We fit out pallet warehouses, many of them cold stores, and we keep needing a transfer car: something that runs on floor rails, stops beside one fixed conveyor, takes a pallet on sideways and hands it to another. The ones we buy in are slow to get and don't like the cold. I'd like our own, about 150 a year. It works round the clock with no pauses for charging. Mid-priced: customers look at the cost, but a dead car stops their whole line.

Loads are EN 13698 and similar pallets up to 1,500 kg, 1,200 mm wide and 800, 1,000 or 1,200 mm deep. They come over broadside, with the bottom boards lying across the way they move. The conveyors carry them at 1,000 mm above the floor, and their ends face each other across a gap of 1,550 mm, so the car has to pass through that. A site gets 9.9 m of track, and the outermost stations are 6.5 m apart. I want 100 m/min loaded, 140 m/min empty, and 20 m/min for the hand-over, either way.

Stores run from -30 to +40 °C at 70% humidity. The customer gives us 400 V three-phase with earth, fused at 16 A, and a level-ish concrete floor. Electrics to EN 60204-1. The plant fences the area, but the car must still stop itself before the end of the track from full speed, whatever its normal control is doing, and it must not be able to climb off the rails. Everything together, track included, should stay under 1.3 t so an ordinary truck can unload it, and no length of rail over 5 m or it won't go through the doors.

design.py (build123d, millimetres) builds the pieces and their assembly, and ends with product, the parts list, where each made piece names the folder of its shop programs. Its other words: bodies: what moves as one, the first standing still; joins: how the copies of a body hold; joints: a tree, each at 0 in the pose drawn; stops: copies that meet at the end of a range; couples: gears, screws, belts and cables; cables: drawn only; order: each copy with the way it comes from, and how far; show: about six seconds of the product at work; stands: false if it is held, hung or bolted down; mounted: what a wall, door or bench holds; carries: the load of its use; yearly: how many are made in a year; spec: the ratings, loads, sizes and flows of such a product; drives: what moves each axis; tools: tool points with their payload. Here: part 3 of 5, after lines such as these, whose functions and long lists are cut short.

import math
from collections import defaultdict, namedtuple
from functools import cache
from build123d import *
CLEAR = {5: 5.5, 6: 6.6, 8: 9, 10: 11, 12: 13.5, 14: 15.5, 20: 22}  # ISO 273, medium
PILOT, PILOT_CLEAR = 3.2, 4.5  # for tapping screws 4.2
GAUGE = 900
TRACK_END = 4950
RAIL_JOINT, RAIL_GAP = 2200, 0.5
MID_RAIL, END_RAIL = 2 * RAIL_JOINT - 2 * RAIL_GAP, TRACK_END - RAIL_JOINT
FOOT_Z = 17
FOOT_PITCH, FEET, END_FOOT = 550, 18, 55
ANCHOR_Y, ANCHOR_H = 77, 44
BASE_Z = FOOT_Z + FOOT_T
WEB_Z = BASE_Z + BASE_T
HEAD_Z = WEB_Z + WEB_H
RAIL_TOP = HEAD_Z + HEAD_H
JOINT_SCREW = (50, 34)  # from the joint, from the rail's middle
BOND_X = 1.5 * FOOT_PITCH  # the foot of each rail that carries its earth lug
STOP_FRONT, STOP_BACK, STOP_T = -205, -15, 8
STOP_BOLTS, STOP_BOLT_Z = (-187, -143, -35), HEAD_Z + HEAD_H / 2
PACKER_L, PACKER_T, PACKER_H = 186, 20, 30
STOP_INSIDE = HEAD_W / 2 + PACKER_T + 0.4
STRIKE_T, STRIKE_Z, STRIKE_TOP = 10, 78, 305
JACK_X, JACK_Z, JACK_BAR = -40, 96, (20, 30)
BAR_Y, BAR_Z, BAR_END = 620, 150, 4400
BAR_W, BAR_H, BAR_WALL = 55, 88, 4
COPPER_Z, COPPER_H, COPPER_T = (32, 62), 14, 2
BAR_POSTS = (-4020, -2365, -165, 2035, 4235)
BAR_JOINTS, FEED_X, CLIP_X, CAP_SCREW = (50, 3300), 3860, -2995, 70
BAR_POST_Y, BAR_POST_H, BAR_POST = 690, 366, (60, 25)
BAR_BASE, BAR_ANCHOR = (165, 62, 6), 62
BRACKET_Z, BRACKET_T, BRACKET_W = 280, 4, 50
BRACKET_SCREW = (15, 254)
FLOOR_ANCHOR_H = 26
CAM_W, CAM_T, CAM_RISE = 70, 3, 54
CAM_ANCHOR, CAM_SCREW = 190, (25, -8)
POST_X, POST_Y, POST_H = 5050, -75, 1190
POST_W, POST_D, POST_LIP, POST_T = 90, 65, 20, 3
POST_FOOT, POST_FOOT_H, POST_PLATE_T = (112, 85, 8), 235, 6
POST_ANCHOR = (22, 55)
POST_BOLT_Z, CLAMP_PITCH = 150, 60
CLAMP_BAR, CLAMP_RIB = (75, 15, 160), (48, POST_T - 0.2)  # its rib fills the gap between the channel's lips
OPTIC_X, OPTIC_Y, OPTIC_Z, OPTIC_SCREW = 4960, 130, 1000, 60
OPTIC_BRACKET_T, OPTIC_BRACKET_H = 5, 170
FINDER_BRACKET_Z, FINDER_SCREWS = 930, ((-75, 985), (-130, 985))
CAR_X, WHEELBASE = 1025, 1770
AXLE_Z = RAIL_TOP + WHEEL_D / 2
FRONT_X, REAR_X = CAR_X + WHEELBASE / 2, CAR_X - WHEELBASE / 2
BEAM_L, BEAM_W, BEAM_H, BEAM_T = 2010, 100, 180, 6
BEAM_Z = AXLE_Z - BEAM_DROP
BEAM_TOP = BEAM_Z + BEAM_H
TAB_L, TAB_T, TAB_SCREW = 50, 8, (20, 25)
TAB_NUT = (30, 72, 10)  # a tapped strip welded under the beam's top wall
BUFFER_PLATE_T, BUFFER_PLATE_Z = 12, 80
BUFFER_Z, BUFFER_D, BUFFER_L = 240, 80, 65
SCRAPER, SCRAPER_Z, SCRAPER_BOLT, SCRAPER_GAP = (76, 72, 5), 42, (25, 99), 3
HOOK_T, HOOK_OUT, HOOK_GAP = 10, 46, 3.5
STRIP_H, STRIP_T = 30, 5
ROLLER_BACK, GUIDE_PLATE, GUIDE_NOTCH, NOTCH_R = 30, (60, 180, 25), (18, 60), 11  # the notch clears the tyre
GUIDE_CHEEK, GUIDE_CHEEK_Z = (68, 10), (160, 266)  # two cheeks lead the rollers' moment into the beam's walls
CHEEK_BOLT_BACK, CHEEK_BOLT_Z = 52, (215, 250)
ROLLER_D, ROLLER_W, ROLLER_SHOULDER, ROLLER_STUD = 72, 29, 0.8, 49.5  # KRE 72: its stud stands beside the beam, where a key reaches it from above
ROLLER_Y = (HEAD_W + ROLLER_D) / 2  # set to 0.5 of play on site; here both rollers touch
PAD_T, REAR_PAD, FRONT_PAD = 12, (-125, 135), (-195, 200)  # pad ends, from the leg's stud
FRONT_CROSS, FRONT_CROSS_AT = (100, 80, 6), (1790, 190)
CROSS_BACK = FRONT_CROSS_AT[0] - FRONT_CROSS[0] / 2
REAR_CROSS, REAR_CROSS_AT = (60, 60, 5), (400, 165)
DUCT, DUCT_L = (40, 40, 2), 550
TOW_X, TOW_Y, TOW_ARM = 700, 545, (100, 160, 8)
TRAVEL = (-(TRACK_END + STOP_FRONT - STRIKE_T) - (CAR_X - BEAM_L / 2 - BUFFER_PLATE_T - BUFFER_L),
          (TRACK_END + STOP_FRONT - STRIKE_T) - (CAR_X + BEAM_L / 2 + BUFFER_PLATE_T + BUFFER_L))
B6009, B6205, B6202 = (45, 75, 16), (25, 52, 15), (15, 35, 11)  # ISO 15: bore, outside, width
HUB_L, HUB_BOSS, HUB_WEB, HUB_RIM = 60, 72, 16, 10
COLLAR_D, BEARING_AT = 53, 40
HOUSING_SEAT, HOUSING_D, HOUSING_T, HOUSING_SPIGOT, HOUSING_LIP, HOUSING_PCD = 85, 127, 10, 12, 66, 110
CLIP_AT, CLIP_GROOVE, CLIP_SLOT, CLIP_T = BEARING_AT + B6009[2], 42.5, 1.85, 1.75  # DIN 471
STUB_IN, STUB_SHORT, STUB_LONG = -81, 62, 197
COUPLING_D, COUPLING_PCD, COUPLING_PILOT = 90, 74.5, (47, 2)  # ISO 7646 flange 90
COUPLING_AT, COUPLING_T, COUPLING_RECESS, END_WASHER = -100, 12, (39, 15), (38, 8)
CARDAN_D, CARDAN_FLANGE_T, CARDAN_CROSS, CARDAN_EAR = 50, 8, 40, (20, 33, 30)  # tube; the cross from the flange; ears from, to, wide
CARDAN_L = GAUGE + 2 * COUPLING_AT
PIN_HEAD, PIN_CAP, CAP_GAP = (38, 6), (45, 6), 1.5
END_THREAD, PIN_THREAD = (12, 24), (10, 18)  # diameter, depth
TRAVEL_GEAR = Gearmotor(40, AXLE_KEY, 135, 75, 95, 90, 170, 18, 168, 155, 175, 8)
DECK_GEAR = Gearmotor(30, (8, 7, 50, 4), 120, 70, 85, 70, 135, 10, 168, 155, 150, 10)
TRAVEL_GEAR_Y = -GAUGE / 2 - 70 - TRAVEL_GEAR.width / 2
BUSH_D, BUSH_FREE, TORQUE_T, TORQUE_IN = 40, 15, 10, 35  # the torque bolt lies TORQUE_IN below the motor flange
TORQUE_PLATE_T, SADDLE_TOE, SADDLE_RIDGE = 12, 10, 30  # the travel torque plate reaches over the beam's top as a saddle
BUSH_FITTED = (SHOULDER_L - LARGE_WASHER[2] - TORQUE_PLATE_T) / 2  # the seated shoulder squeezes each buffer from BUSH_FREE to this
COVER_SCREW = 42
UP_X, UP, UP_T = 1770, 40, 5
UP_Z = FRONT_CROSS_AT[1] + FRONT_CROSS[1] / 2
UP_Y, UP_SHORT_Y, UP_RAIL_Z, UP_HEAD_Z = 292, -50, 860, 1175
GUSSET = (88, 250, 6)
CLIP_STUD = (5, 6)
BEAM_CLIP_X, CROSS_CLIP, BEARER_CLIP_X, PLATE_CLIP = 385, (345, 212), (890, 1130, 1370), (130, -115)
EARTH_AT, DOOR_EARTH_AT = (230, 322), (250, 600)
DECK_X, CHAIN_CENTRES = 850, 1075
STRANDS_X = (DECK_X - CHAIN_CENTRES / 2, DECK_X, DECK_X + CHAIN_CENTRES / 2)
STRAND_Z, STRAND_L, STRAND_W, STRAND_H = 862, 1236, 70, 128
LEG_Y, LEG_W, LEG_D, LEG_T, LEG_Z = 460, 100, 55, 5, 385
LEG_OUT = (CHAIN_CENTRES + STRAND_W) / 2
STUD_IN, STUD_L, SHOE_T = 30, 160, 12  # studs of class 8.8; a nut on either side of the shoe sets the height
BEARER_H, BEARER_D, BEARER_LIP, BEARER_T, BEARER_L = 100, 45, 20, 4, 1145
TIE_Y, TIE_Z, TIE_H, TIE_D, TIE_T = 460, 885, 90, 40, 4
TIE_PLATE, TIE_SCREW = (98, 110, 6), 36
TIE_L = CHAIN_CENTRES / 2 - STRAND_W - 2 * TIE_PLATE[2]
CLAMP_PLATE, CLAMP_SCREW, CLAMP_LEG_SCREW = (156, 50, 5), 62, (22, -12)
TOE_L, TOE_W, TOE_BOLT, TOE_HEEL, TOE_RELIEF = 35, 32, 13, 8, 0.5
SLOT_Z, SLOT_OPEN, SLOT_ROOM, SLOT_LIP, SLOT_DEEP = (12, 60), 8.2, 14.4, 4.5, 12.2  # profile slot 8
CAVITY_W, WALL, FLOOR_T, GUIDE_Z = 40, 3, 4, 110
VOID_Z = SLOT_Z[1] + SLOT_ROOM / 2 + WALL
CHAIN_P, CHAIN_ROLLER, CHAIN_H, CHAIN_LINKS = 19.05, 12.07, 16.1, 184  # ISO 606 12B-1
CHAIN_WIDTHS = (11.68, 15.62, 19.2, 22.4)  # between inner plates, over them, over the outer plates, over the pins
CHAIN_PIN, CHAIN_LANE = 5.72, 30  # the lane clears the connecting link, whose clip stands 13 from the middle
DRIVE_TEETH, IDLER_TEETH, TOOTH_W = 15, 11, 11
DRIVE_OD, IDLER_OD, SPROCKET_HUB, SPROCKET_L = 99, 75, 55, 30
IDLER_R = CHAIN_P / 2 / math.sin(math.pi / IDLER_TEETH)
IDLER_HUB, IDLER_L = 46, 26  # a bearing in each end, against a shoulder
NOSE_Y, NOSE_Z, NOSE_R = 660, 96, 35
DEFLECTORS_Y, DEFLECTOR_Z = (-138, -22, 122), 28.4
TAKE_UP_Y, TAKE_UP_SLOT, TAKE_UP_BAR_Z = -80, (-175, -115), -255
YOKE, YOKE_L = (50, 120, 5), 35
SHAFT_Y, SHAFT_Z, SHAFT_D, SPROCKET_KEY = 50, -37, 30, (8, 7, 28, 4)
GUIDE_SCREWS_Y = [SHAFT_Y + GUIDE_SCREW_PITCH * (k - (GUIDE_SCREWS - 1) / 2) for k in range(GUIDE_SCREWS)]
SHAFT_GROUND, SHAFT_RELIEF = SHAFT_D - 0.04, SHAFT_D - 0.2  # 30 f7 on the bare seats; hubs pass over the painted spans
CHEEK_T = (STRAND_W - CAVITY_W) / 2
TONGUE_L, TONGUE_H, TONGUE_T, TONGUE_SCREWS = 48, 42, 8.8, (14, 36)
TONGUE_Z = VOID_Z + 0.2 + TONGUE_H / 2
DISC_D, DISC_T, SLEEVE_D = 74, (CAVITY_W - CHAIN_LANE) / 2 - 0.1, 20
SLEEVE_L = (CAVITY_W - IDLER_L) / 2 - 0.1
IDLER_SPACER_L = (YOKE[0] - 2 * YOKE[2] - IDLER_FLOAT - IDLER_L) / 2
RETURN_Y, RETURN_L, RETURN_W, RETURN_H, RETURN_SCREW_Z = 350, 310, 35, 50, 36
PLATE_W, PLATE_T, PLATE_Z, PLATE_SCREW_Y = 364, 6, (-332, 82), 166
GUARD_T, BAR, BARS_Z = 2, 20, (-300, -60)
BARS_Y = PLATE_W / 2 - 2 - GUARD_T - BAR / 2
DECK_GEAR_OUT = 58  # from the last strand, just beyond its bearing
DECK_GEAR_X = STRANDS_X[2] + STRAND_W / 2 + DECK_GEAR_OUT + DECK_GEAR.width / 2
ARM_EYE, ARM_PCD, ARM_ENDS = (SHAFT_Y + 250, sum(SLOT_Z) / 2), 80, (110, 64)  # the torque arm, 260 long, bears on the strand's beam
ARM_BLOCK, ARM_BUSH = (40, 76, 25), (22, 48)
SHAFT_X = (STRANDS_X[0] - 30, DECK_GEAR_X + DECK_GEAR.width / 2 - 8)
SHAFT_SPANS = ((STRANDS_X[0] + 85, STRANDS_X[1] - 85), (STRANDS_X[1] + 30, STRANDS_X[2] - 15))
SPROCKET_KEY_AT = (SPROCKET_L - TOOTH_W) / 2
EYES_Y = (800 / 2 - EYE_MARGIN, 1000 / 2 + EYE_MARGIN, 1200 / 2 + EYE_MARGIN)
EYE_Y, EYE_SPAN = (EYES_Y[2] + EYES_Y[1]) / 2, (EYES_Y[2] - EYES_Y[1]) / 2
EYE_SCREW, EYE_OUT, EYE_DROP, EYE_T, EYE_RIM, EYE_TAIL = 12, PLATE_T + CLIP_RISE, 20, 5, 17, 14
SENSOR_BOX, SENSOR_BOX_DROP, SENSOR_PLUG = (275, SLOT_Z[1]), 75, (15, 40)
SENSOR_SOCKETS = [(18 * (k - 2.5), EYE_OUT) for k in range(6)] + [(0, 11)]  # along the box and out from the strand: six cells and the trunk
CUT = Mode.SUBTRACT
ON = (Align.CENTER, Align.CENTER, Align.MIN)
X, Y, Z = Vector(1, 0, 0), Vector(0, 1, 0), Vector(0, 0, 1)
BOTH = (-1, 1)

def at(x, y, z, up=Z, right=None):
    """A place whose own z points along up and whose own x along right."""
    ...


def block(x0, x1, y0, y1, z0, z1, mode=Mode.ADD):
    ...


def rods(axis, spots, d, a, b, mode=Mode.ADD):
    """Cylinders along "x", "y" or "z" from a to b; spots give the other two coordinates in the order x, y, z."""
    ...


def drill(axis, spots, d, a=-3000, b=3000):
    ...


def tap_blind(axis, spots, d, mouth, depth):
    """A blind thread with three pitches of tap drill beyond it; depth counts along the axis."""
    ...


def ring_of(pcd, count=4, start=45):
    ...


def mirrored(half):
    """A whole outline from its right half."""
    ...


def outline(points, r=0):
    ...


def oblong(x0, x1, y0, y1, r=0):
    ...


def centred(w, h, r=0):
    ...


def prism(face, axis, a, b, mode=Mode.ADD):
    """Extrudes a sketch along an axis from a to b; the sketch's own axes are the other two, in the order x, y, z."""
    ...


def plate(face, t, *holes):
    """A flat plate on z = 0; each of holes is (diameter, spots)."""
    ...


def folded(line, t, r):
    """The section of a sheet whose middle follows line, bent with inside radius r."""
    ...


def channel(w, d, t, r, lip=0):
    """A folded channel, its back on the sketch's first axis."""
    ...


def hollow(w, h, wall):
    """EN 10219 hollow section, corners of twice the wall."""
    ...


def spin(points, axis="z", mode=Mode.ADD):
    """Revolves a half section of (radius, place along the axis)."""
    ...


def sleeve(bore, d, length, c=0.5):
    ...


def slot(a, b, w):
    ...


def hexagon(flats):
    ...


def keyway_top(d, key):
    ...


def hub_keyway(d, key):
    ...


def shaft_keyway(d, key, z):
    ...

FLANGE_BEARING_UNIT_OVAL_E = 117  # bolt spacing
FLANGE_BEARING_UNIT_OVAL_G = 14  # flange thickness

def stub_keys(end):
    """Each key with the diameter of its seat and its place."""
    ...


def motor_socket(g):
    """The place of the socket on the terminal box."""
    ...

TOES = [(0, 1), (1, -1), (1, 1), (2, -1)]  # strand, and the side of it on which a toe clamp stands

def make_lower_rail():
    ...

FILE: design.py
def make_bearer():
    with BuildPart() as p:
        add(make_lower_rail())
        drill("y", [(STRANDS_X[k] - DECK_X + s * (STRAND_W / 2 + TOE_BOLT), BEARER_D / 2) for k, s in TOES], CLEAR[8], a=0)
        drill("y", [(x - DECK_X, BEARER_D / 2) for x in BEARER_CLIP_X], CLIP_STUD[0], b=0)
    return p.part


def make_tie():
    with BuildPart() as p:
        prism(channel(TIE_H, TIE_D, TIE_T, TIE_T), "x", -TIE_L / 2, TIE_L / 2)
    return p.part


def make_tie_plate():
    return plate(centred(*TIE_PLATE[:2], 6), TIE_PLATE[2], (CLEAR[8], [(s * TIE_SCREW, STRAND_Z + z - TIE_Z) for s, z in zip((1, -1), SLOT_Z)]))


def make_strand_clamp_plate():
    """About its middle screw."""
    w, h, t = CLAMP_PLATE
    corners = mirrored([(CLAMP_LEG_SCREW[0] + 16, 13 - h), (w / 2, -12), (w / 2, 13)])
    return plate(outline(corners, 3), t, (CLEAR[8], [(k * CLAMP_SCREW, 0) for k in (-1, 0, 1)] + [(s * CLAMP_LEG_SCREW[0], CLAMP_LEG_SCREW[1] - SLOT_Z[0]) for s in BOTH]))


TOE_TOP, TOE_LIP, TOE_TIP, TOE_ROOT = SLOT_Z[0] + 2, SLOT_Z[0] - SLOT_OPEN / 2, -TOE_BOLT - 4, 1 - TOE_BOLT


def make_toe_clamp():
    """Its toe lies in the beam's lower slot and its heel on the bearer; the bolt runs along y through x = 0."""
    back = TOE_TIP + TOE_W
    sole = [(TOE_TIP, TOE_LIP), (TOE_ROOT, TOE_LIP), (TOE_ROOT, TOE_RELIEF), (TOE_HEEL, TOE_RELIEF), (TOE_HEEL, 0), (back, 0)]
    with BuildPart() as p:
        prism(outline(sole + [(back, TOE_TOP), (TOE_TIP, TOE_TOP)]), "z", -TOE_L / 2, TOE_L / 2)
        drill("y", [(0, 0)], CLEAR[8])
    return p.part


# ==== Strands: x across, y along the chain, z up from the beam's underside

def strand_section():
    """The extrusion's outline and its voids."""
    side, inner = STRAND_W / 2, CAVITY_W / 2
    half = [(side - 1, 0), (side, 1)]
    for z in SLOT_Z:
        low = [(side, -SLOT_OPEN / 2), (side - SLOT_LIP, -SLOT_OPEN / 2), (side - SLOT_LIP, -SLOT_ROOM / 2), (side - SLOT_DEEP, -SLOT_ROOM / 2)]
        half += [(x, z + v) for x, v in low] + [(x, z - v) for x, v in low[::-1]]
    half += [(side, 115), (side - 3, 123), (side - 9, STRAND_H), (inner - 2, STRAND_H), (inner - 2, GUIDE_Z + 6), (inner, GUIDE_Z + 6), (inner, GUIDE_Z)]
    a, b, step = inner + WALL, side - WALL, SLOT_ROOM / 2 + WALL
    voids = [[(a, SLOT_Z[0] + step), (b, SLOT_Z[0] + step), (b, SLOT_Z[1] - step), (a, SLOT_Z[1] - step)],
             [(a, VOID_Z), (b, VOID_Z), (b, 113), (b - 3, 121), (b - 7, 124), (a, 124)]]
    return mirrored(half), [mirrored([(inner, FLOOR_T), (inner, GUIDE_Z - FLOOR_T)]), *voids, *[[(-x, z) for x, z in v] for v in voids]]


def guide_section():
    """The rollers run on the middle rib, the plates in the grooves beside it."""
    rib, foot = round(NOSE_Z + IDLER_R - CHAIN_ROLLER / 2 - GUIDE_Z, 2) - 0.02, CAVITY_W / 2 - 0.3
    return mirrored([(foot, 0), (foot, 5.7), (foot - 2, 5.7), (foot - 2, 23), (CHAIN_LANE / 2, 23), (CHAIN_LANE / 2, 10), (5.3, 10), (5.3, rib)])


def make_strand_beam():
    skin, voids = strand_section()
    with BuildPart() as p:
        prism(outline(skin), "y", -STRAND_L / 2, STRAND_L / 2)
        for void in voids:
            prism(outline(void), "y", -STRAND_L / 2, STRAND_L / 2, CUT)
        prism(centred(CAVITY_W, PLATE_W, 8), "z", 0, FLOOR_T, CUT)  # the chain leaves for the drive
        drill("x", [(y, DEFLECTOR_Z) for y in DEFLECTORS_Y], B6202[0])
        for s in BOTH:
            drill("x", [(e * (STRAND_L / 2 - y), TONGUE_Z) for e in BOTH for y in TONGUE_SCREWS], CLEAR[6], s * STRAND_W / 2, s * (STRAND_W / 2 - WALL))
        drill("x", [(s * RETURN_Y, RETURN_SCREW_Z) for s in BOTH], PILOT_CLEAR, b=0)
        drill("z", [(0, y) for y in GUIDE_SCREWS_Y], PILOT_CLEAR)
    return p.part


def make_chain_guide():
    with BuildPart() as p:
        prism(outline(guide_section()), "y", -STRAND_L / 2, STRAND_L / 2)
        drill("z", [(0, y) for y in GUIDE_SCREWS_Y], PILOT, 0, 10.5)  # fixed at one place, so that it can grow
    return p.part


def make_return_strip():
    with BuildPart() as p:
        block(-CAVITY_W / 2, RETURN_W - CAVITY_W / 2, -RETURN_L / 2, RETURN_L / 2, 0, RETURN_H)
        drill("x", [(0, RETURN_SCREW_Z - FLOOR_T)], PILOT, -CAVITY_W / 2, 0)
    return p.part


def tangent(point, centre, r, side):
    away = Vector(*point) - Vector(*centre)
    return Vector(*centre) + away.normalized().rotate(Axis.Z, side * math.degrees(math.acos(r / away.length))) * r


def cheek_outline(reliefs=True):
    """About the nose sprocket's pin; the beam's end lies toward -x."""
    root, top, low = STRAND_L / 2 - NOSE_Y, STRAND_H - 4 - NOSE_Z, 2 - NOSE_Z
    a, b = TONGUE_Z - NOSE_Z - TONGUE_H / 2, TONGUE_Z - NOSE_Z + TONGUE_H / 2
    upper, lower = tangent((root, top), (0, 0), NOSE_R, -1), tangent((root + 8, low), (0, 0), NOSE_R, 1)
    with BuildSketch() as sketch:
        with BuildLine():
            Polyline(upper, (root, top), (root, b), (root - TONGUE_L, b), (root - TONGUE_L, a), (root, a), (root, low), (root + 8, low), lower)
            ThreePointArc(lower, (NOSE_R, 0), upper)
        make_face()
        chamfer(sketch.vertices().group_by(Axis.X)[0], 2)
        if reliefs:
            with Locations((root, a - 3.5), (root, b + 3.5)):
                Circle(3.5, mode=CUT)  # for the cutter
    return sketch.sketch.face()


def make_nose_cheek():
    root = STRAND_L / 2 - NOSE_Y
    with BuildPart() as p:
        prism(cheek_outline(), "z", -CHEEK_T / 2, CHEEK_T / 2)
        for s in BOTH:
            block(root - TONGUE_L, root, -100, 100, s * TONGUE_T / 2, s * CHEEK_T, CUT)
        drill("z", [(0, 0)], B6202[0])
        drill("z", [(root - y, TONGUE_Z - NOSE_Z) for y in TONGUE_SCREWS], 6)
    return p.part


def tooth_outline(teeth, od):
    """ISO 606 tooth form; a roller's seat lies on +x."""
    pitch_r, seat, flank = CHAIN_P / 2 / math.sin(math.pi / teeth), 0.51 * CHAIN_ROLLER, 0.12 * CHAIN_ROLLER * (teeth + 2)
    out = Vector(-1, 0).rotate(Axis.Z, 45 / teeth - 62)
    start, centre = Vector(pitch_r, 0) + out * seat, Vector(pitch_r, 0) + out * (seat + flank)
    spread = math.degrees(math.acos((centre.length ** 2 + od ** 2 / 4 - flank ** 2) / (centre.length * od)))
    tip = centre.normalized().rotate(Axis.Z, -spread) * od / 2
    middle = centre + (start + tip - centre * 2).normalized() * flank
    below = [Vector(v.X, -v.Y) for v in (tip, middle, start)]
    step = 360 / teeth
    arcs = [below, (below[2], Vector(pitch_r - seat, 0), start), (start, middle, tip), (tip, Vector(od / 2, 0).rotate(Axis.Z, step / 2), below[0].rotate(Axis.Z, step))]
    with BuildSketch() as sketch:
        with BuildLine():
            for k in range(teeth):
                for arc in arcs:
                    ThreePointArc(*[v.rotate(Axis.Z, k * step) for v in arc])
        make_face()
    return sketch.sketch.face()


def tooth_rim(od):
    """The teeth narrow toward their tips."""
    return [(od / 2 - 7, -TOOTH_W / 2), (od / 2 + 0.5, 2 - TOOTH_W / 2), (od / 2 + 0.5, TOOTH_W / 2 - 2), (od / 2 - 7, TOOTH_W / 2)]


def drive_sprocket_section():
    r, hub, side, end = SHAFT_D / 2, SPROCKET_HUB / 2, TOOTH_W / 2, SPROCKET_L - TOOTH_W / 2
    return [(r, 0.5 - side), (r + 0.5, -side), *tooth_rim(DRIVE_OD), (hub, side), (hub, end - 1), (hub - 1, end), (r + 0.5, end), (r, end - 0.5)]


def idler_sprocket_section():
    r, hub, side = B6202[1] / 2 - 0.006, IDLER_HUB / 2, IDLER_L / 2  # 35 M7
    half = [(hub, TOOTH_W / 2), (hub, side - 0.5), (hub - 0.5, side), (r + 0.5, side), (r, side - 0.5), (r, side - B6202[2]), (r - 2, side - B6202[2])]
    return [*[(a, -z) for a, z in half[::-1]], *tooth_rim(IDLER_OD), *half]


def make_drive_sprocket():
    with BuildPart() as p:
        spin(drive_sprocket_section())
        prism(tooth_outline(DRIVE_TEETH, DRIVE_OD), "z", -SPROCKET_L, SPROCKET_L, Mode.INTERSECT)
        hub_keyway(SHAFT_D, SPROCKET_KEY)
        drill("x", [(0, SPROCKET_L / 2)], 6, 0, SPROCKET_HUB / 2)
    return p.part


def make_idler_sprocket():
    with BuildPart() as p:
        spin(idler_sprocket_section())
        prism(tooth_outline(IDLER_TEETH, IDLER_OD), "z", -IDLER_L, IDLER_L, Mode.INTERSECT)
    return p.part


def make_idler_pin():
    with BuildPart() as p:
        Cylinder(B6202[0] / 2 - 0.01, STRAND_W)
        chamfer(p.edges().filter_by(GeomType.CIRCLE), 0.5)
        for s in BOTH:
            tap_blind("z", [(0, 0)], 8, s * STRAND_W / 2, -s * 18)
    return p.part


def make_idler_spacer():
    return sleeve(B6202[0] + 0.5, SLEEVE_D, IDLER_SPACER_L, 0.3)


def make_guide_disc():
    """Carries the guide's lips round the nose; its hub bears on the bearing's inner ring."""
    r = B6202[0] / 2 + 0.25
    with BuildPart() as p:
        spin([(r, 0), (DISC_D / 2, 0), (DISC_D / 2, DISC_T - 1), (DISC_D / 2 - 1, DISC_T), (SLEEVE_D / 2, DISC_T), (SLEEVE_D / 2, SLEEVE_L), (r, SLEEVE_L)])
    return p.part


def chain_wheels(take_up_z):
    """The wheels in the chain's order, from the drive sprocket on: centre (y, z), teeth, and 1 inside the loop or -1 outside."""
    a, b, c = [(Vector(y, DEFLECTOR_Z), IDLER_TEETH, -1) for y in DEFLECTORS_Y]
    near, far = [(Vector(s * NOSE_Y, NOSE_Z), IDLER_TEETH, 1) for s in BOTH]
    return [(Vector(SHAFT_Y, SHAFT_Z), DRIVE_TEETH, 1), c, far, near, a, (Vector(TAKE_UP_Y, take_up_z), IDLER_TEETH, 1), b]


def chain_path(take_up_z):
    """For each wheel: the point where the chain arrives, the pitches on the wheel, and the straight run that follows."""
    wheels, runs = chain_wheels(take_up_z), []
    radii = [sense * CHAIN_P / 2 / math.sin(math.pi / teeth) for _, teeth, sense in wheels]
    for (p, _, _), (q, _, _), r, s in zip(wheels, wheels[1:] + wheels[:1], radii, radii[1:] + radii[:1]):
        right = (q - p).normalized().rotate(Axis.Z, math.degrees(math.asin((r - s) / (q - p).length)) - 90)
        runs.append((p + right * r, q + right * s))
    path = []
    for (centre, teeth, sense), (_, arrive), run in zip(wheels, runs[-1:] + runs, runs):
        u, v = arrive - centre, run[0] - centre
        wrap = sense * (math.atan2(v.Y, v.X) - math.atan2(u.Y, u.X)) % math.tau
        path.append((arrive, wrap * teeth / math.tau, run))
    return path

@cache
def take_up_z():
    """Where the take-up wheel stands when the loop is taut."""
    low, high = TAKE_UP_SLOT
    for _ in range(30):
        z = (low + high) / 2
        pitches = sum(wrap + (b - a).length / CHAIN_P for _, wrap, (a, b) in chain_path(z))
        low, high = (z, high) if pitches > CHAIN_LINKS else (low, z)
    return z


@cache
def chain_pins():
    """The pins' places, and for each wheel the direction of a roller that lies in it."""
    wheels, path = chain_wheels(take_up_z()), chain_path(take_up_z())
    first = path[0][0] - wheels[0][0]
    pins, seats, s = [], [], -math.atan2(first.Y, first.X) * DRIVE_TEETH / math.tau % 1  # a seat of the drive sprocket lies over its key
    for (centre, teeth, sense), (arrive, wrap, (a, b)) in zip(wheels, path):
        seats.append((arrive - centre).rotate(Axis.Z, sense * s * 360 / teeth).normalized())
        while s < wrap:
            pins.append(centre + (arrive - centre).rotate(Axis.Z, sense * s * 360 / teeth))
            s += 1
        s -= wrap
        while s * CHAIN_P < (b - a).length:
            pins.append(a + (b - a).normalized() * s * CHAIN_P)
            s += 1
        s -= (b - a).length / CHAIN_P
    return pins, seats


def make_chain():
    """Straight side plates, which carry the pallet."""
    pins = chain_pins()[0]
    links = [slot(a, b, CHAIN_H) for a, b in zip(pins, pins[1:] + pins[:1])]
    gap, inner, outer, riveted = (w / 2 for w in CHAIN_WIDTHS)
    with BuildPart() as p:
        rods("x", [(v.X, v.Y) for v in pins], CHAIN_ROLLER, -gap, gap)
        for s in BOTH:
            prism(Sketch(links[::2]), "x", s * gap, s * inner)
            prism(Sketch(links[1::2]), "x", s * inner, s * outer)
            rods("x", [(v.X, v.Y) for v in pins], CHAIN_PIN, s * outer, s * riveted)
    return p.part


GUARD_BARS = [(s * BARS_Y, z) for s in BOTH for z in BARS_Z]
PLATE_SLOT_SCREWS = [(s * PLATE_SCREW_Y, z) for s in BOTH for z in SLOT_Z]
PLATE_SCREWS = PLATE_SLOT_SCREWS + [(y, DEFLECTOR_Z) for y in DEFLECTORS_Y]


def drive_plate():
    low, high = PLATE_Z
    prism(outline(mirrored([(PLATE_W / 2, low), (PLATE_W / 2, high - 10), (PLATE_W / 2 - 10, high)]), 4), "z", 0, PLATE_T)
    drill("z", PLATE_SCREWS + GUARD_BARS + [(TAKE_UP_Y, TAKE_UP_BAR_Z)], CLEAR[8])
    prism(slot(*[(TAKE_UP_Y, z) for z in TAKE_UP_SLOT], CLEAR[8]), "z", 0, PLATE_T, CUT)


def make_bearing_plate():
    with BuildPart() as p:
        drive_plate()
        drill("z", [(SHAFT_Y, SHAFT_Z)], 46)
        drill("z", [(s * PLATE_CLIP[0], PLATE_CLIP[1]) for s in BOTH], CLIP_STUD[0])
        drill("z", [(SHAFT_Y + s * FLANGE_BEARING_UNIT_OVAL_E / 2, SHAFT_Z) for s in BOTH], CLEAR[14])
    return p.part


def make_cover_plate():
    with BuildPart() as p:
        drive_plate()
        prism(slot((SHAFT_Y, SHAFT_Z), (SHAFT_Y, 2 * PLATE_Z[1]), 46), "z", 0, PLATE_T, CUT)  # it comes off with the shaft in place
    return p.part


def make_chain_guard():
    """Two close a drive housing's ends and floor."""
    end = (PLATE_W - 4 - GUARD_T) / 2
    with BuildPart() as p:
        prism(folded([(0.5, GUARD_T / 2), (end, GUARD_T / 2), (end, -PLATE_Z[0] - 4)], GUARD_T, GUARD_T), "x", 0.5 - STRAND_W / 2, STRAND_W / 2 - 0.5)
        drill("y", [(0, z - PLATE_Z[0] - 2) for z in BARS_Z], CLEAR[6] + 0.4)
    return p.part


def spacer_bar(cross_hole):
    with BuildPart() as p:
        Box(BAR, BAR, STRAND_W)
        for s in BOTH:
            tap_blind("z", [(0, 0)], 8, s * STRAND_W / 2, -s * 14)
        drill("x", [(0, 0)], cross_hole)
    return p.part


def make_guard_bar():
    return spacer_bar(6)


def make_take_up_bar():
    return spacer_bar(CLEAR[8])


def make_take_up_yoke():
    with BuildPart() as p:
        prism(hollow(*YOKE), "y", -YOKE_L / 2, YOKE_L / 2)
        drill("x", [(0, 0)], B6202[0])
        drill("z", [(0, 0)], CLEAR[8], b=-YOKE[1] / 4)
    return p.part


def deck_keys():
    """Each key with the diameter of its seat and its place from the shaft's start."""
    return [(SHAFT_D, SPROCKET_KEY, x + SPROCKET_KEY_AT - SHAFT_X[0]) for x in STRANDS_X] + [(SHAFT_D, DECK_GEAR.key, DECK_GEAR_X - SHAFT_X[0])]


def make_deck_shaft():
    length = SHAFT_X[1] - SHAFT_X[0]
    with BuildPart() as p:
        Cylinder(SHAFT_GROUND / 2, length, align=ON)
        chamfer(p.edges().filter_by(GeomType.CIRCLE), 0.4)
        for a, b in SHAFT_SPANS:
            spin([(r, x - SHAFT_X[0]) for r, x in ((SHAFT_RELIEF / 2, a), (SHAFT_D, a), (SHAFT_D, b), (SHAFT_RELIEF / 2, b))], mode=CUT)
        for key in deck_keys():
            shaft_keyway(*key)
        tap_blind("z", [(0, 0)], END_THREAD[0], length, -END_THREAD[1])
    return p.part


def make_deck_torque_arm():
    """About the deck shaft"""
    eye = Vector(ARM_EYE[0] - SHAFT_Y, ARM_EYE[1] - SHAFT_Z)
    big, small = (d / 2 for d in ARM_ENDS)
    left, right = [eye.normalized().rotate(Axis.Z, s * math.degrees(math.acos((big - small) / eye.length))) for s in BOTH]
    with BuildPart() as p:
        with BuildSketch():
            with BuildLine():
                Line(left * big, eye + left * small)
                ThreePointArc(eye + left * small, eye + eye.normalized() * small, eye + right * small)
                Line(eye + right * small, right * big)
                ThreePointArc(right * big, eye.normalized() * -big, left * big)
            make_face()
        extrude(amount=TORQUE_T, dir=Z)
        drill("z", [(0, 0)], DECK_GEAR.bore + 20)
        drill("z", ring_of(ARM_PCD), CLEAR[8])
        drill("z", [(eye.X, eye.Y)], BUSH_D)
    return p.part


def make_torque_arm_bush():
    """A steel sleeve in a collared bush that is pressed into the arm; the sleeve seats on z = 0."""
    r, s, length, a, b = ARM_BUSH[0] / 2, BUSH_D / 2, ARM_BUSH[1], DECK_GEAR_OUT - ARM_BLOCK[2] - TORQUE_T, DECK_GEAR_OUT - ARM_BLOCK[2]
    with BuildPart() as p:
        spin([(6.1, 0), (r, 0), (r, a - 5), (s + 4, a - 5), (s + 4, a), (s, a), (s, b + 4), (s - 1, b + 5), (r, b + 5), (r, length), (6.1, length)])
    return p.part


def make_torque_block():
    return plate(centred(*ARM_BLOCK[:2]), ARM_BLOCK[2], (12, [(0, 0)]), (CLEAR[8], [(0, z - ARM_EYE[1]) for z in SLOT_Z]))


def photocell_bracket(eyes, screws):
    """Its back lies on z = 0, the screws on y = 0"""
    t, shelf, half = EYE_T, -EYE_DROP - EYE_T / 2, max(eyes) + EYE_RIM
    with BuildPart() as p:
        prism(folded([(14, t / 2), (shelf, t / 2), (shelf, EYE_OUT + EYE_RIM)], t, t), "x", -max(screws) - EYE_RIM, max(screws) + EYE_RIM)
        block(-half, half, -EYE_DROP - t, -EYE_DROP, EYE_OUT - EYE_RIM, EYE_OUT + EYE_RIM)
        drill("z", [(x, 0) for x in screws], CLEAR[8])
        drill("y", [(x, EYE_OUT) for x in eyes], 18.5)
    return p.part


def make_photocell_bracket():
    return photocell_bracket([-EYE_SPAN, EYE_SPAN], [-EYE_SCREW, EYE_SCREW])


def make_inner_photocell_bracket():
    return photocell_bracket([0], [0])


def make_photocell():
    with BuildPart() as p:
        rods("z", [(0, 0)], 18, -EYE_TAIL, 46)
        prism(hexagon(24), "z", 0, 4)
        drill("z", [(0, 0)], 14, 45, 46)
    return p.part


def make_sensor_box():
    with BuildPart() as p:
        prism(oblong(-14, 14, -25, 13, 3), "z", 0, 6)
        prism(oblong(-60, 60, -SENSOR_BOX_DROP, -20, 5), "z", 0, 42)
        drill("z", [(0, 0)], CLEAR[8])
        drill("y", SENSOR_SOCKETS, 12, -SENSOR_BOX_DROP, 10 - SENSOR_BOX_DROP)
    return p.part


def make_sensor_plug():
    r, length = SENSOR_PLUG[0] / 2, SENSOR_PLUG[1]
    with BuildPart() as p:
        spin([(0, -9), (6, -9), (6, 0), (r, 0), (r, 25), (4.5, length), (0, length)])
    return p.part


# ==== Where each copy lies, what it moves with, how it is joined, and the order of assembly

PLACES, WHERE, BODIES = defaultdict(list), {}, {}
JOINS, JOINTS, COUPLES, GROUPS = [], [], [], []


def body(name):
    """Opens a body; the function that it gives back places copies on it and returns their names."""
    BODIES[name] = []

    def place(piece, *places):
        names = [f"{piece}-{len(PLACES[piece]) + k + 1}" for k in range(len(places))]
        PLACES[piece].extend(places)
        WHERE.update(zip(names, places))
        BODIES[name].extend(names)
        return names
    return place


def way(place, local=Z):
    return [round(v, 6) + 0 for v in (place * Pos(local)).position - place.position]


def spot(place):
    return [round(v, 4) + 0 for v in place.position]


def hinged(name, on, place, **more):
    JOINTS.append({"name": name, "type": "hinge", "on": on, "moves": name, "at": spot(place), "axis": way(place), **more})
    return body(name)


def join(how, copies, others):
    JOINS.extend([a, b, how] for a in copies for b in others)


def put(copies, side=Z, travel=60):
    return [{"put": copies, "from": list(side), "travel": travel}]


def each(copies, side=Z, travel=60):
    return [step for copy in copies for step in put([copy], side, travel)]


def carry(copies, *path):
    return [{"put": copies, "path": [list(move) for move in path]}]


def fit(copies, travel=30):
    """Screws, nuts and the like come along their own axes."""
    sides = defaultdict(list)
    for copy in copies:
        sides[tuple(way(WHERE[copy]))].append(copy)
    return [step for side, some in sides.items() for step in put(some, side, travel)]


def group(name, first, *steps):
    """A subassembly that is built aside."""
    name = f"{name} {sum(g['group'].rpartition(' ')[0] == name for g in GROUPS) + 1}"
    GROUPS.append({"group": name, "steps": [{"put": first}, *sum(steps, [])]})
    return ["@" + name]


track, car = body("track"), body("car")
JOINTS.append({"name": "travel", "type": "slide", "on": "track", "moves": "car", "at": [CAR_X, GAUGE / 2, RAIL_TOP], "axis": [1, 0, 0], "range": list(TRAVEL)})
axle = hinged("drive axle", "car", at(FRONT_X, 0, AXLE_Z, Y))
DECK_AXIS = at(SHAFT_X[0], SHAFT_Y, STRAND_Z + SHAFT_Z, X)
deck_shaft = hinged("deck chains", "car", DECK_AXIS)
M5, M6, M8 = "Button screw M5x10, nylon patch", "Button screw M6x12, thread lock", "Flange bolt M8x16"


def lay_rail(y):
    feet_x = [(k - (FEET - 1) / 2) * FOOT_PITCH for k in range(FEET)] + [e * (TRACK_END - END_FOOT) for e in BOTH]
    anchors = [(x, y + s * ANCHOR_Y) for x in feet_x for s in BOTH]
    steps = put(track("Levelling anchor", *[Pos(*p, 0) for p in anchors]))
    for e in (0, -1, 1):
        kind, here = "End" if e else "Middle", at(e * (RAIL_JOINT + END_RAIL / 2), y, 0, Z, X * (e or 1))
        base, web, head = [track(f"{kind} rail {part}", here * Pos(0, 0, z)) for part, z in (("base", BASE_Z), ("web", WEB_Z), ("head", HEAD_Z))]
        feet = track("Rail foot", *[Pos(x, y, FOOT_Z) for x in feet_x if (e * x > RAIL_JOINT if e else abs(x) < RAIL_JOINT)])
        join("weld", web, head + base)  # MAG stitch welds with a leg of RAIL_WELD, the head first
        join("weld", base, feet)
        more = put(web, -Z) + put(base, -Z) + put(feet, -Z)
        if e:
            end = track("Rail end plate", here * at(END_RAIL / 2, 0, JACK_Z, X))
            join("weld", end, base)
            more += fit(end)
        steps += put(group("rail", head, more))
    joints = [Pos(e * RAIL_JOINT, y, 0) for e in BOTH]
    screws = [j * Pos(e * JOINT_SCREW[0], s * JOINT_SCREW[1], WEB_Z) for j in joints for e in BOTH for s in BOTH]
    bond = (BOND_X, y + ANCHOR_Y)
    return (steps + fit(track("Rail earth lug", at(*bond, BASE_Z, Z, -Y))) + fit(track("Washer nut M12", *[Pos(*p, BASE_Z + (p == bond)) for p in anchors]))
            + put(track("Rail joint plate", *[j * Pos(0, 0, FOOT_Z) for j in joints]), -Y, 120) + fit(track("Countersunk screw M6x16", *screws)))


def fit_end_stop(e, y):
    here = at(e * TRACK_END, y, 0, Z, e * X)
    strike = track("Stop strike plate", here * at(STOP_FRONT - STRIKE_T, 0, STRIKE_Z, X))
    cheeks = track("Stop cheek", *[here * at(0, v, 0, -Y) for v in (-STOP_INSIDE, STOP_INSIDE + STOP_T)])
    packers = track("Stop packer", *[here * Pos((STOP_FRONT + STOP_BACK) / 2, s * (STOP_INSIDE - PACKER_T / 2), STOP_BOLT_Z) for s in BOTH])
    bar = track("Stop jack bar", here * at(JACK_X - JACK_BAR[0] / 2, 0, JACK_Z, Y))
    join("weld", strike + bar, cheeks)
    for cheek, packer in zip(cheeks, packers):
        join("weld", [cheek], [packer])
    stop = group("end stop", cheeks[:1], put(packers[:1], -Z), put(packers[1:], -Z), put(cheeks[1:], e * Y), put(bar, e * X), put(strike, -e * X))
    out = STOP_INSIDE + STOP_T
    return (put(stop, Z, 100) + fit(track("Bolt M12x120", *[here * at(x, -e * out, STOP_BOLT_Z, -e * Y) for x in STOP_BOLTS]), 130)
            + fit(track("Nut M12", *[here * at(x, e * out, STOP_BOLT_Z, e * Y) for x in STOP_BOLTS]))
            + put(track("Nut M12", here * at(0, 0, JACK_Z, -X))) + fit(track("Bolt M12x60", here * at(JACK_X + 60, 0, JACK_Z, X)), 70))


def anchored(stand, places, t):
    """The anchors are wedged in the concrete; only their ends above the floor are drawn"""
    studs = track("Floor anchor", *[p * Pos(0, 0, FLOOR_ANCHOR_H) for p in places])
    return put(studs) + put(stand) + fit(track("Nut M12", *[p * Pos(0, 0, t) for p in places]))


def hang_conductor_bar():
    steps, line = [], Pos(0, BAR_Y, BAR_Z)
    for x in BAR_POSTS:
        base, post = track("Conductor post base", Pos(x, BAR_POST_Y, 0)), track("Conductor post", Pos(x, BAR_POST_Y, BAR_BASE[2]))
        join("weld", base, post)
        screws = [at(x + s * BRACKET_SCREW[0], BAR_POST_Y - BAR_POST[1] / 2 - BRACKET_T, BRACKET_SCREW[1], -Y) for s in BOTH]
        stand = group("conductor post", base, put(post), put(track("Hanger bracket", Pos(x, BAR_Y, BRACKET_Z)), -Y), fit(track(M6, *screws)))
        steps += anchored(stand, [Pos(x + s * BAR_ANCHOR, BAR_POST_Y, 0) for s in BOTH], BAR_BASE[2])
    wall = BAR_W / 2 - BAR_WALL - COPPER_T / 2
    bar = (track("Conductor housing", line) + track("Conductor strip", *[line * Pos(0, s * wall, z) for s in BOTH for z in COPPER_Z])
           + track("Conductor hanger", *[line * Pos(x, 0, 0) for x in BAR_POSTS]) + track("Conductor joint cover", *[line * Pos(x, 0, 0) for x in BAR_JOINTS])
           + track("Conductor feed box", line * Pos(FEED_X, 0, 0)) + track("Conductor clip", line * Pos(CLIP_X, 0, 0)))
    return steps + carry(bar, -20 * Z, -120 * Y, 300 * Z) + fit(track("Nut M8", *[Pos(x, BAR_Y, BRACKET_Z + BRACKET_T) for x in BAR_POSTS]))


def set_cam(x, y):
    here = Pos(x, y, 0)
    ends = [here * Pos(s * CAM_ANCHOR, 0, 0) for s in BOTH]
    screws = [here * Pos(s * CAM_SCREW[0], CAM_SCREW[1], CAM_RISE + 2 * CAM_T) for s in BOTH]
    cam = group("limit cam", track("Limit ramp", here), put(track("Limit vane", here * Pos(0, 0, CAM_RISE + CAM_T))), fit(track(M6, *screws)),
                fit(track("Nut M6", *[p * at(0, 0, -2 * CAM_T, -Z) for p in screws])))
    return anchored(cam, ends, CAM_T)


def fit_data_link(on, here):
    unit = on("Data link mount", here) + on("Data link body", here) + on("Data link lens", here)
    return put(unit, way(here)) + fit(on(M6, *[here * at(0, s * OPTIC_SCREW, -OPTIC_BRACKET_T, -Z) for s in BOTH]), 15)


def raise_optical_post():
    here, (_, _, t) = Pos(POST_X, POST_Y, 0), POST_FOOT
    halves = track("Post channel", *[here * at(0, 0, 0, s * Y, Z) for s in BOTH])
    join("weld", halves[:1], halves[1:])
    steps, anchors = put(halves[1:], Y), []
    for s, high, thick in ((-1, FINDER_BRACKET_Z, POST_PLATE_T), (1, OPTIC_Z, OPTIC_BRACKET_T)):
        face = here * at(0, s * POST_D, 0, Z, s * X)
        foot, back = track("Post foot", face), track("Post foot back", face * at(0, POST_PLATE_T, t, -Y))
        gussets = track("Post gusset", *[face * at(x, POST_PLATE_T, t, X) for x in (-POST_W / 2, POST_W / 2 - POST_PLATE_T)])
        join("weld", foot, back + gussets)
        join("weld", back, gussets)
        bars = track("Post clamp bar", *[face * Pos(0, CLAMP_RIB[1] - POST_T - CLAMP_BAR[1] / 2, z) for z in (POST_BOLT_Z, high)])
        bracket = track("Rangefinder bracket", here * at(0, -POST_D, high, -Y)) if s < 0 else track("Post link bracket", here * at(0, POST_D, high, Y))
        bolts = [face * at(0, POST_PLATE_T, POST_BOLT_Z + k * CLAMP_PITCH, Y) for k in (-1, 0, 1)] + [face * at(0, thick, high + k * CLAMP_PITCH, Y) for k in BOTH]
        steps += each(bars, Z, POST_H) + put(group("post foot", foot, put(back), put(gussets, s * Y, 90)), s * Y) + put(bracket, s * Y) + fit(track("Bolt M10x20", *bolts))
        anchors += [face * Pos(e * POST_ANCHOR[0], POST_ANCHOR[1], 0) for e in BOTH]
    side = here * Pos(0, -POST_D - POST_PLATE_T, OPTIC_Z)
    return (anchored(group("optical post", halves[:1], steps), anchors, t) + put(track("Rangefinder", side) + track("Rangefinder hood", side), -Y)
            + fit(track(M6, *[here * at(x, -POST_D, z, Y) for x, z in FINDER_SCREWS]))
            + fit_data_link(track, at(OPTIC_X, OPTIC_Y, OPTIC_Z, -X, -Y)))


def gear_frame(g):
    return Pos(FRONT_X, TRAVEL_GEAR_Y, AXLE_Z) if g is TRAVEL_GEAR else at(DECK_GEAR_X, SHAFT_Y, STRAND_Z + SHAFT_Z, -Z, -Y)


def torque_line(g, out, up=-X):
    return gear_frame(g) * at(-g.back - out, 0, g.above - TORQUE_IN, up)


def cushion_gearbox(unit):
    """The travel gearbox bears on its torque plate through two rubber buffers, which a shoulder screw preloads."""
    g, stack = TRAVEL_GEAR, 2 * BUSH_FITTED + TORQUE_PLATE_T
    return unit, (put(car("Torque bush", torque_line(g, 0), torque_line(g, BUSH_FITTED + TORQUE_PLATE_T)), -Y, 100)
                  + fit(car("Large washer M16", torque_line(g, stack))) + fit(car("Shoulder screw 16x40", torque_line(g, 0)), 65))


def fit_torque_arm(unit):
    """The deck gearbox gets its arm on the bench; the block slides in the strand's slots until the bolt enters."""
    out = DECK_GEAR_OUT - TORQUE_T
    seat, eye = on_strand(2, 1, [(SHAFT_Y, SHAFT_Z)], out) + on_strand(2, 1, [ARM_EYE], ARM_BLOCK[2])
    arm, bush = car("Deck torque arm", seat), car("Torque arm bush", eye)
    join("press", bush, arm)
    bolts = car("Bolt M8x25", *[seat * at(*p, 0, -Z) for p in ring_of(ARM_PCD)])
    return group("deck gearmotor", unit, put(arm, -X), put(bush, -X), fit(bolts)), fit(car("Bolt M12x60", eye * Pos(0, 0, ARM_BUSH[1])), 65)


def fit_gearmotor(name, g, shaft, joint, ratio):
    here = gear_frame(g)
    motor, face = here * Pos(g.offset, 0, 0), here * at(0, -g.width / 2, 0, -Y, Z)
    rotor = hinged(f"{name.lower()} rotor", "car", motor)(f"{name} motor rotor", motor)
    output = shaft(f"{name} hollow shaft", here * Rot(Y=0 if g is TRAVEL_GEAR else -90))
    COUPLES.append({"follows": f"{name.lower()} rotor", "drive": joint, "ratio": ratio, "between": rotor + output, "unit": True})
    unit = car(f"{name} gear case", here) + output + rotor + [car(f"{name} motor {part}", motor)[0] for part in ("stator", "brake", "cowl", "encoder")[:4 if g is TRAVEL_GEAR else 3]]
    unit, reaction = cushion_gearbox(unit) if g is TRAVEL_GEAR else fit_torque_arm(unit)
    return (put(unit, way(face), 170) + fit(shaft("Bolt M12x30", face * Pos(0, 0, 2)), 40) + fit(car("Shaft cover", face))
            + fit(car(M6, *[face * Pos(s * COVER_SCREW, 0, 4) for s in BOTH])) + reaction + fit(car("Motor plug", motor * motor_socket(g))))


def earth_point(on, place, seat):
    """The steps that weld the stud on, and those that fit its lug."""
    stud = on("Earth stud", place)
    join("weld", stud, seat)
    return fit(stud), fit(on("Earth lug", place * Pos(0, 0, 4))) + fit(on("Nut M8", place * Pos(0, 0, 5)))


def stud_x(e):
    return DECK_X + e * (LEG_OUT - STUD_IN)


def weld_chassis():
    """On a jig, with a mandrel through the bores of each axle."""
    near, near_box, far, far_box = [car(piece, Pos(CAR_X, s * GAUGE / 2, AXLE_Z)) for s in BOTH for piece in ("Side beam", "Drive wheel box")]
    strips = car("Tapped strip", *[Pos(CAR_X + e * (BEAM_L / 2 - TAB_SCREW[0]), s * GAUGE / 2, BEAM_TOP - BEAM_T - TAB_NUT[2]) for s in BOTH for e in BOTH])
    for tube, strip in zip((near, near_box, far, far_box), strips):
        join("weld", tube, [strip])
    beams = [group("side beam", beam, put(box, X), put(ends[:1], -X), put(ends[1:], X)) for beam, box, ends in ((near, near_box, strips[:2]), (far, far_box, strips[2:]))]
    front = car("Front cross member", Pos(FRONT_CROSS_AT[0], 0, FRONT_CROSS_AT[1]))
    rear = car("Rear cross member", Pos(REAR_CROSS_AT[0], 0, REAR_CROSS_AT[1]))
    duct = car("Cross duct", Pos(REAR_CROSS_AT[0], 0, REAR_CROSS_AT[1] + (REAR_CROSS[1] + DUCT[1]) / 2))
    tow = car("Tow arm", Pos(TOW_X, TOW_Y, BEAM_Z - TOW_ARM[2]))
    torque = car("Travel torque plate", torque_line(TRAVEL_GEAR, BUSH_FITTED + TORQUE_PLATE_T, X))
    pads = [car(name, Pos(stud_x(e), -GAUGE / 2, BEAM_TOP), at(stud_x(e), GAUGE / 2, BEAM_TOP + PAD_T, -Z)) for name, e in (("Rear pad", -1), ("Front pad", 1))]
    tall, low = car("Tall upright", Pos(UP_X, -UP_Y, UP_Z)), car("Low upright", Pos(UP_X, UP_Y, UP_Z))
    rail = car("Upright rail", at(UP_X, UP / 2 - UP_Y, UP_RAIL_Z + UP / 2, Y))
    short = car("Short upright", Pos(UP_X, UP_SHORT_Y, UP_RAIL_Z + UP))
    head = car("Upright head", at(UP_X, -UP / 2 - UP_Y, UP_HEAD_Z + UP / 2, Y))
    gussets = car("Upright gusset", *[at(UP_X - UP / 2, y, UP_Z, -Y) for y in (-UP_Y - UP / 2, UP_Y + UP / 2 + GUSSET[2])])
    bracket = car("Car link bracket", at(UP_X - UP / 2 - OPTIC_BRACKET_T, OPTIC_Y, OPTIC_Z, X))
    for a, b in ((near_box, near + front + torque), (far_box, far + front), (rear, near + far + duct),
                 (near, [p[0] for p in pads]), (far, tow + [p[1] for p in pads]), (front, tall + low + gussets),
                 (rail, tall + low + short + bracket), (head, tall + short), (tall, gussets[:1]), (low, gussets[1:])):
        join("weld", a, b)
    stud, lug = earth_point(car, at(CROSS_BACK, EARTH_AT[0], FRONT_CROSS_AT[1], -X), front)
    return group("chassis frame", beams[0], put(front + rear, Y), put(beams[1], Y), put(duct + pads[0] + pads[1]), put(tow, -Z), put(torque, -Y),
                 put(tall + low), put(rail, X), put(short), put(head), put(gussets, X, 100), put(bracket, -X), stud, lug)


def fit_bearing(name, inner_on, outer_on, place, shaft, seat):
    inner, outer = inner_on(f"{name} inner ring", place), outer_on(f"{name} outer ring", place)
    join("press", inner, shaft)
    join("press", outer, seat)
    return inner + outer


def key_on(on, shaft, d, key, z):
    return on("Key {}x{}x{}".format(*key), shaft * at(d / 2 - key[3], 0, z, X, Z))


def fit_drive_wheel(s):
    """Both bearings are pressed on at the bench. On the car all slides together, and one screw holds it."""
    here = at(FRONT_X, s * GAUGE / 2, AXLE_Z, s * Y, Z)
    inward = here * at(0, 0, 0, -Z)
    stub, coupling = axle("Motor stub axle" if s < 0 else "Far stub axle", here), axle("Coupling hub", here * Pos(0, 0, COUPLING_AT))
    keys = [key_on(axle, here, *k)[0] for k in stub_keys(STUB_LONG if s < 0 else STUB_SHORT)]
    clip = axle("Circlip 45", here * Pos(0, 0, CLIP_AT + CLIP_SLOT - CLIP_T))
    join("snap", clip, stub)
    outer, inner = [fit_bearing("Bearing 6009", axle, car, side * Pos(0, 0, BEARING_AT), seat, []) for side, seat in ((here, stub), (inward, coupling))]
    walls = [side * Pos(0, 0, BEAM_W / 2) for side in (here, inward)]
    housings = car("Bearing housing", *walls)
    shaft = group("stub axle", stub, put(outer, s * Y, 170), fit(clip, 150), fit(keys))
    hub = group("coupling hub", coupling, put(housings[1:], s * Y), put(inner, s * Y), put(axle("Drive wheel spacer", inward * Pos(0, 0, HUB_L / 2)), s * Y))
    washer = inward * Pos(0, 0, -COUPLING_AT - COUPLING_RECESS[1])
    return (carry(axle("Drive wheel hub", here) + axle("Tyre", here), -10 * Z, 240 * X) + put(shaft, s * Y, 240) + fit(housings[:1], 170) + put(hub, -s * Y, 90)
            + fit(car("Bolt M6x16", *[wall * Pos(*p, HOUSING_T) for wall in walls for p in ring_of(HOUSING_PCD)]), 70)
            + fit(axle("Axle end washer", washer)) + fit(axle("Bolt M12x30", washer * Pos(0, 0, END_WASHER[1])), 50))


def fit_cardan_shaft():
    """It takes up the welded frame's offset, tilt and width."""
    ends = [at(FRONT_X, s * CARDAN_L / 2, AXLE_Z, -s * Y, Z) for s in BOTH]
    bolts = axle("Bolt M8x25", *[end * Pos(*p, CARDAN_FLANGE_T) for end in ends for p in ring_of(COUPLING_PCD)])
    return fit(axle("Cardan yoke", *ends)) + put(axle("Cardan shaft", at(FRONT_X, 0, AXLE_Z, Y, Z)), X, 200) + [step for bolt in bolts for step in fit([bolt])]


def fit_idler_wheel(s):
    here = at(REAR_X, s * GAUGE / 2, AXLE_Z, -Y)
    name = "near idler wheel" if s < 0 else "far idler wheel"
    wheel = hinged(name, "car", at(REAR_X, s * GAUGE / 2, AXLE_Z, Y))
    hub, tyre = wheel("Idler wheel hub", here), wheel("Idler tyre", here)
    sides = [here * at(0, 0, 0, e * Z) for e in BOTH]
    first, second = [put(fit_bearing("Bearing 6205", car, wheel, p * Pos(0, 0, HUB_L / 2 - B6205[2]), [], hub), way(p)) for p in sides]
    unit = group("idler wheel", hub + tyre, first, fit(car("Bearing spacer", here * Pos(0, 0, B6205[2] - HUB_L / 2)), 60), second,
                 fit(car("Wheel spacer", sides[0] * Pos(0, 0, HUB_L / 2))))
    COUPLES.append({"follows": name, "drive": "travel", "between": tyre + [f"Middle rail head-{1 + (s > 0)}"], "friction": True})
    outside = here * Pos(0, 0, BEAM_W / 2 + CAP_GAP)
    return (carry(unit, -10 * Z, -240 * X) + put(car("Wheel pin", here * Pos(0, 0, -BEAM_W / 2)), Y, 110)
            + fit(car("Clamp sleeve", here * Pos(0, 0, HUB_L / 2))) + fit(car("Wheel pin cap", outside)) + fit(car("Bolt M10x20", outside * Pos(0, 0, PIN_CAP[1]))))


def fit_beam_end(e, s):
    here, front = at(CAR_X + e * BEAM_L / 2, s * GAUGE / 2, 0, Z, e * X), BUFFER_PLATE_T
    end, tab = car("Buffer plate", here * at(0, 0, BUFFER_Z, X)), car("Buffer tab", here * Pos(0, 0, BEAM_TOP))
    join("weld", end, tab)
    steps, bolts = put(tab), []
    if s > 0:
        guide, inside = car("Guide roller plate", here * Pos(0, 0, BUFFER_PLATE_Z)), BEAM_W / 2 - BEAM_T
        cheeks = car("Guide cheek", *[here * at(0, y, 0, -Y) for y in (inside, GUIDE_CHEEK[1] - inside)])
        bolts = car("Bolt M10x20", *[here * at(-CHEEK_BOLT_BACK, k * BEAM_W / 2, z, k * Y) for k in BOTH for z in CHEEK_BOLT_Z])
        join("weld", end, guide + cheeks)  # the cheeks are tacked while bolted into their own beam
        steps += put(guide, -e * X) + put(cheeks, -e * X)
        for side in BOTH:
            stud, name = here * Pos(-ROLLER_BACK, side * ROLLER_Y, BUFFER_PLATE_Z), f"guide roller {len(PLACES['Guide roller']) + 1}"
            roller = hinged(name, "car", stud)("Guide roller", stud * Pos(0, 0, -ROLLER_SHOULDER - ROLLER_W))
            COUPLES.append({"follows": name, "drive": "travel", "between": roller + ["Middle rail head-2"], "friction": True})
            steps += put(car("Guide roller stud", stud) + roller, -Z) + fit(car("Nut M24x1.5", stud * Pos(0, 0, GUIDE_PLATE[2])))
    steps += fit(car("Buffer", here * at(front, 0, BUFFER_Z, X)))
    return put(group("beam end", end, steps), e * X, 90) + fit(car("Bolt M8x25", *[here * Pos(-TAB_SCREW[0], k * TAB_SCREW[1], BEAM_TOP + TAB_T) for k in BOTH]) + bolts)


def fit_rail_hook(e, s):
    """Once the car stands on its rails."""
    x, y = CAR_X + e * (BEAM_L / 2 + BUFFER_PLATE_T + HOOK_T / 2), s * GAUGE / 2
    low = at(x + e * HOOK_T / 2, y, SCRAPER_BOLT[1], e * X, e * Y)
    return (put(car("Rail hook", at(x - HOOK_T / 2, y, SCRAPER_BOLT[1], X)), Y, 40) + fit(car("Rail scraper", low)) + fit(car("Scraper strip", low * Pos(0, 0, SCRAPER[2])))
            + fit(car("Bolt M8x30", *[low * Pos(k * SCRAPER_BOLT[0], 0, SCRAPER[2] + STRIP_T) for k in BOTH]), 35))


def make_up_idler(k, wheel, spacer):
    """An idler sprocket of strand k with its two bearings and spacers, and its pin."""
    (centre, _, sense), seat = chain_wheels(take_up_z())[wheel], chain_pins()[1][wheel]
    here, name = at(STRANDS_X[k], centre.X, STRAND_Z + centre.Y, X), f"strand {k + 1} idler {wheel}"
    idler = hinged(name, "car", here)
    sprocket = idler("Idler sprocket", here * at(0, 0, 0, Z, seat))
    COUPLES.append({"follows": name, "drive": "deck chains", "between": sprocket + [f"Drive sprocket-{k + 1}"], "belt": f"Chain-{k + 1}", "crossed": sense < 0})
    rings = [fit(fit_bearing("Bearing 6202", car, idler, here * at(0, 0, s * (IDLER_L / 2 - B6202[2]), s * Z), [], sprocket), 20) for s in BOTH]
    length = SLEEVE_L if spacer == "Guide disc" else IDLER_SPACER_L
    left, right = [car(spacer, here * at(0, 0, s * (IDLER_L / 2 + length), -s * Z)) for s in BOTH]
    return group("idler", sprocket, *rings, put(left, -X, 20), put(right, X, 20)), fit(car("Idler pin", here), 80)


BEARING_SIDE = (1, -1, 1)
TIE_SCREWS = [(e * TIE_Y + s * TIE_SCREW, z) for e in BOTH for s, z in zip((1, -1), SLOT_Z)]
CLAMP_SCREWS = [(e * LEG_Y + k * CLAMP_SCREW, SLOT_Z[0]) for e in BOTH for k in (-1, 0, 1)]
EYE_SCREWS = [(e * y, SLOT_Z[1]) for e in BOTH for y in (EYES_Y[0], EYE_Y - EYE_SCREW, EYE_Y + EYE_SCREW)]
BLOCK_SCREWS = [(ARM_EYE[0], z) for z in SLOT_Z]


def on_strand(k, s, spots, out):
    """Places on side s of strand k, out from its face."""
    return [at(STRANDS_X[k] + s * (STRAND_W / 2 + out), y, STRAND_Z + z, s * X, s * Y) for y, z in spots]

def build_strand(k):
    here = Pos(STRANDS_X[k], 0, STRAND_Z)
    beam = car("Strand beam", here)
    steps = put(car("Chain guide", here * Pos(0, 0, GUIDE_Z)), Y, STRAND_L + 20) + fit(car("Tapping screw 4.2x13", *[here * at(0, y, GUIDE_Z - FLOOR_T, -Z) for y in GUIDE_SCREWS_Y]), 130)
    for s in BOTH:
        spots = PLATE_SLOT_SCREWS + (TIE_SCREWS if (k, s) in TOES else CLAMP_SCREWS) + (EYE_SCREWS + [SENSOR_BOX]) * ((k, s) == (1, -1)) + BLOCK_SCREWS * ((k, s) == (2, 1))
        steps += put(car("Slot nut M8", *on_strand(k, s, spots, -SLOT_LIP)), Y, STRAND_L + 20)
        steps += put(car("Return strip", here * Pos(0, s * RETURN_Y, FLOOR_T)), s * Y, 450)
    steps += fit(car("Tapping screw 4.2x32", *on_strand(k, -1, [(e * RETURN_Y, RETURN_SCREW_Z) for e in BOTH], 0)), 40)
    for wheel in (1, 4, 6):
        unit, pin = make_up_idler(k, wheel, "Idler spacer")
        steps += put(unit, -Z, 80) + pin
    for wheel, e in ((2, 1), (3, -1)):
        unit, pin = make_up_idler(k, wheel, "Guide disc")
        steps += put(car("Nose cheek", *[here * at(s * (STRAND_W - CHEEK_T) / 2, e * NOSE_Y, NOSE_Z, e * X, e * Y) for s in BOTH]), e * Y) + put(unit, e * Y, 90) + pin
        for s in BOTH:
            steps += fit(car("Button screw M6x10, thread lock", *on_strand(k, s, [(e * (STRAND_L / 2 - y), TONGUE_Z) for y in TONGUE_SCREWS], 0))
                         + car(M8, *on_strand(k, s, [(e * NOSE_Y, NOSE_Z)], 0)))
    return group("strand", beam, steps)


def plate_place(k, s):
    return at(STRANDS_X[k] + s * (STRAND_W + PLATE_T) / 2 - PLATE_T / 2, 0, STRAND_Z, X)


def thread_deck_shaft():
    """Sprockets, bearing plates and bearings go on from the nearer end."""
    shaft = deck_shaft("Deck shaft", DECK_AXIS)
    wheels, walls = [], []
    for k, s in enumerate(BEARING_SIDE):
        here = at(STRANDS_X[k], SHAFT_Y, STRAND_Z + SHAFT_Z, X)
        side, travel = (X, 280) if k == 2 else (-X, STRANDS_X[k] - SHAFT_X[0] + 100)
        grub = deck_shaft("Set screw M6x8", here * at(keyway_top(SHAFT_D, SPROCKET_KEY) - 0.3 + 8, 0, SPROCKET_L / 2, X))
        key = key_on(deck_shaft, DECK_AXIS, *deck_keys()[k])
        wheels.append(carry(key, 12 * Y, 150 * Z) + put(deck_shaft("Drive sprocket", here), side, travel) + fit(grub))
        wall, ears = car("Bearing plate", plate_place(k, s)), [(SHAFT_Y + e * FLANGE_BEARING_UNIT_OVAL_E / 2, SHAFT_Z) for e in BOTH]
        seat = on_strand(k, s, [(SHAFT_Y, SHAFT_Z)], PLATE_T)
        bearing = car("Flange bearing housing", *seat) + car("Flange bearing outer ring", *seat) + deck_shaft("Flange bearing inner ring", *seat)
        unit = group("bearing plate", wall, put(bearing, s * X), fit(car("Bolt M14x35", *on_strand(k, s, ears, PLATE_T + FLANGE_BEARING_UNIT_OVAL_G)), 45),
                     fit(car("Nut M14", *[p * at(0, 0, 0, -Z) for p in on_strand(k, s, ears, 0)])))
        walls.append(put(unit, side, travel))
    return group("deck drive line", shaft, wheels[1], walls[1], walls[0], wheels[0], wheels[2], walls[2])
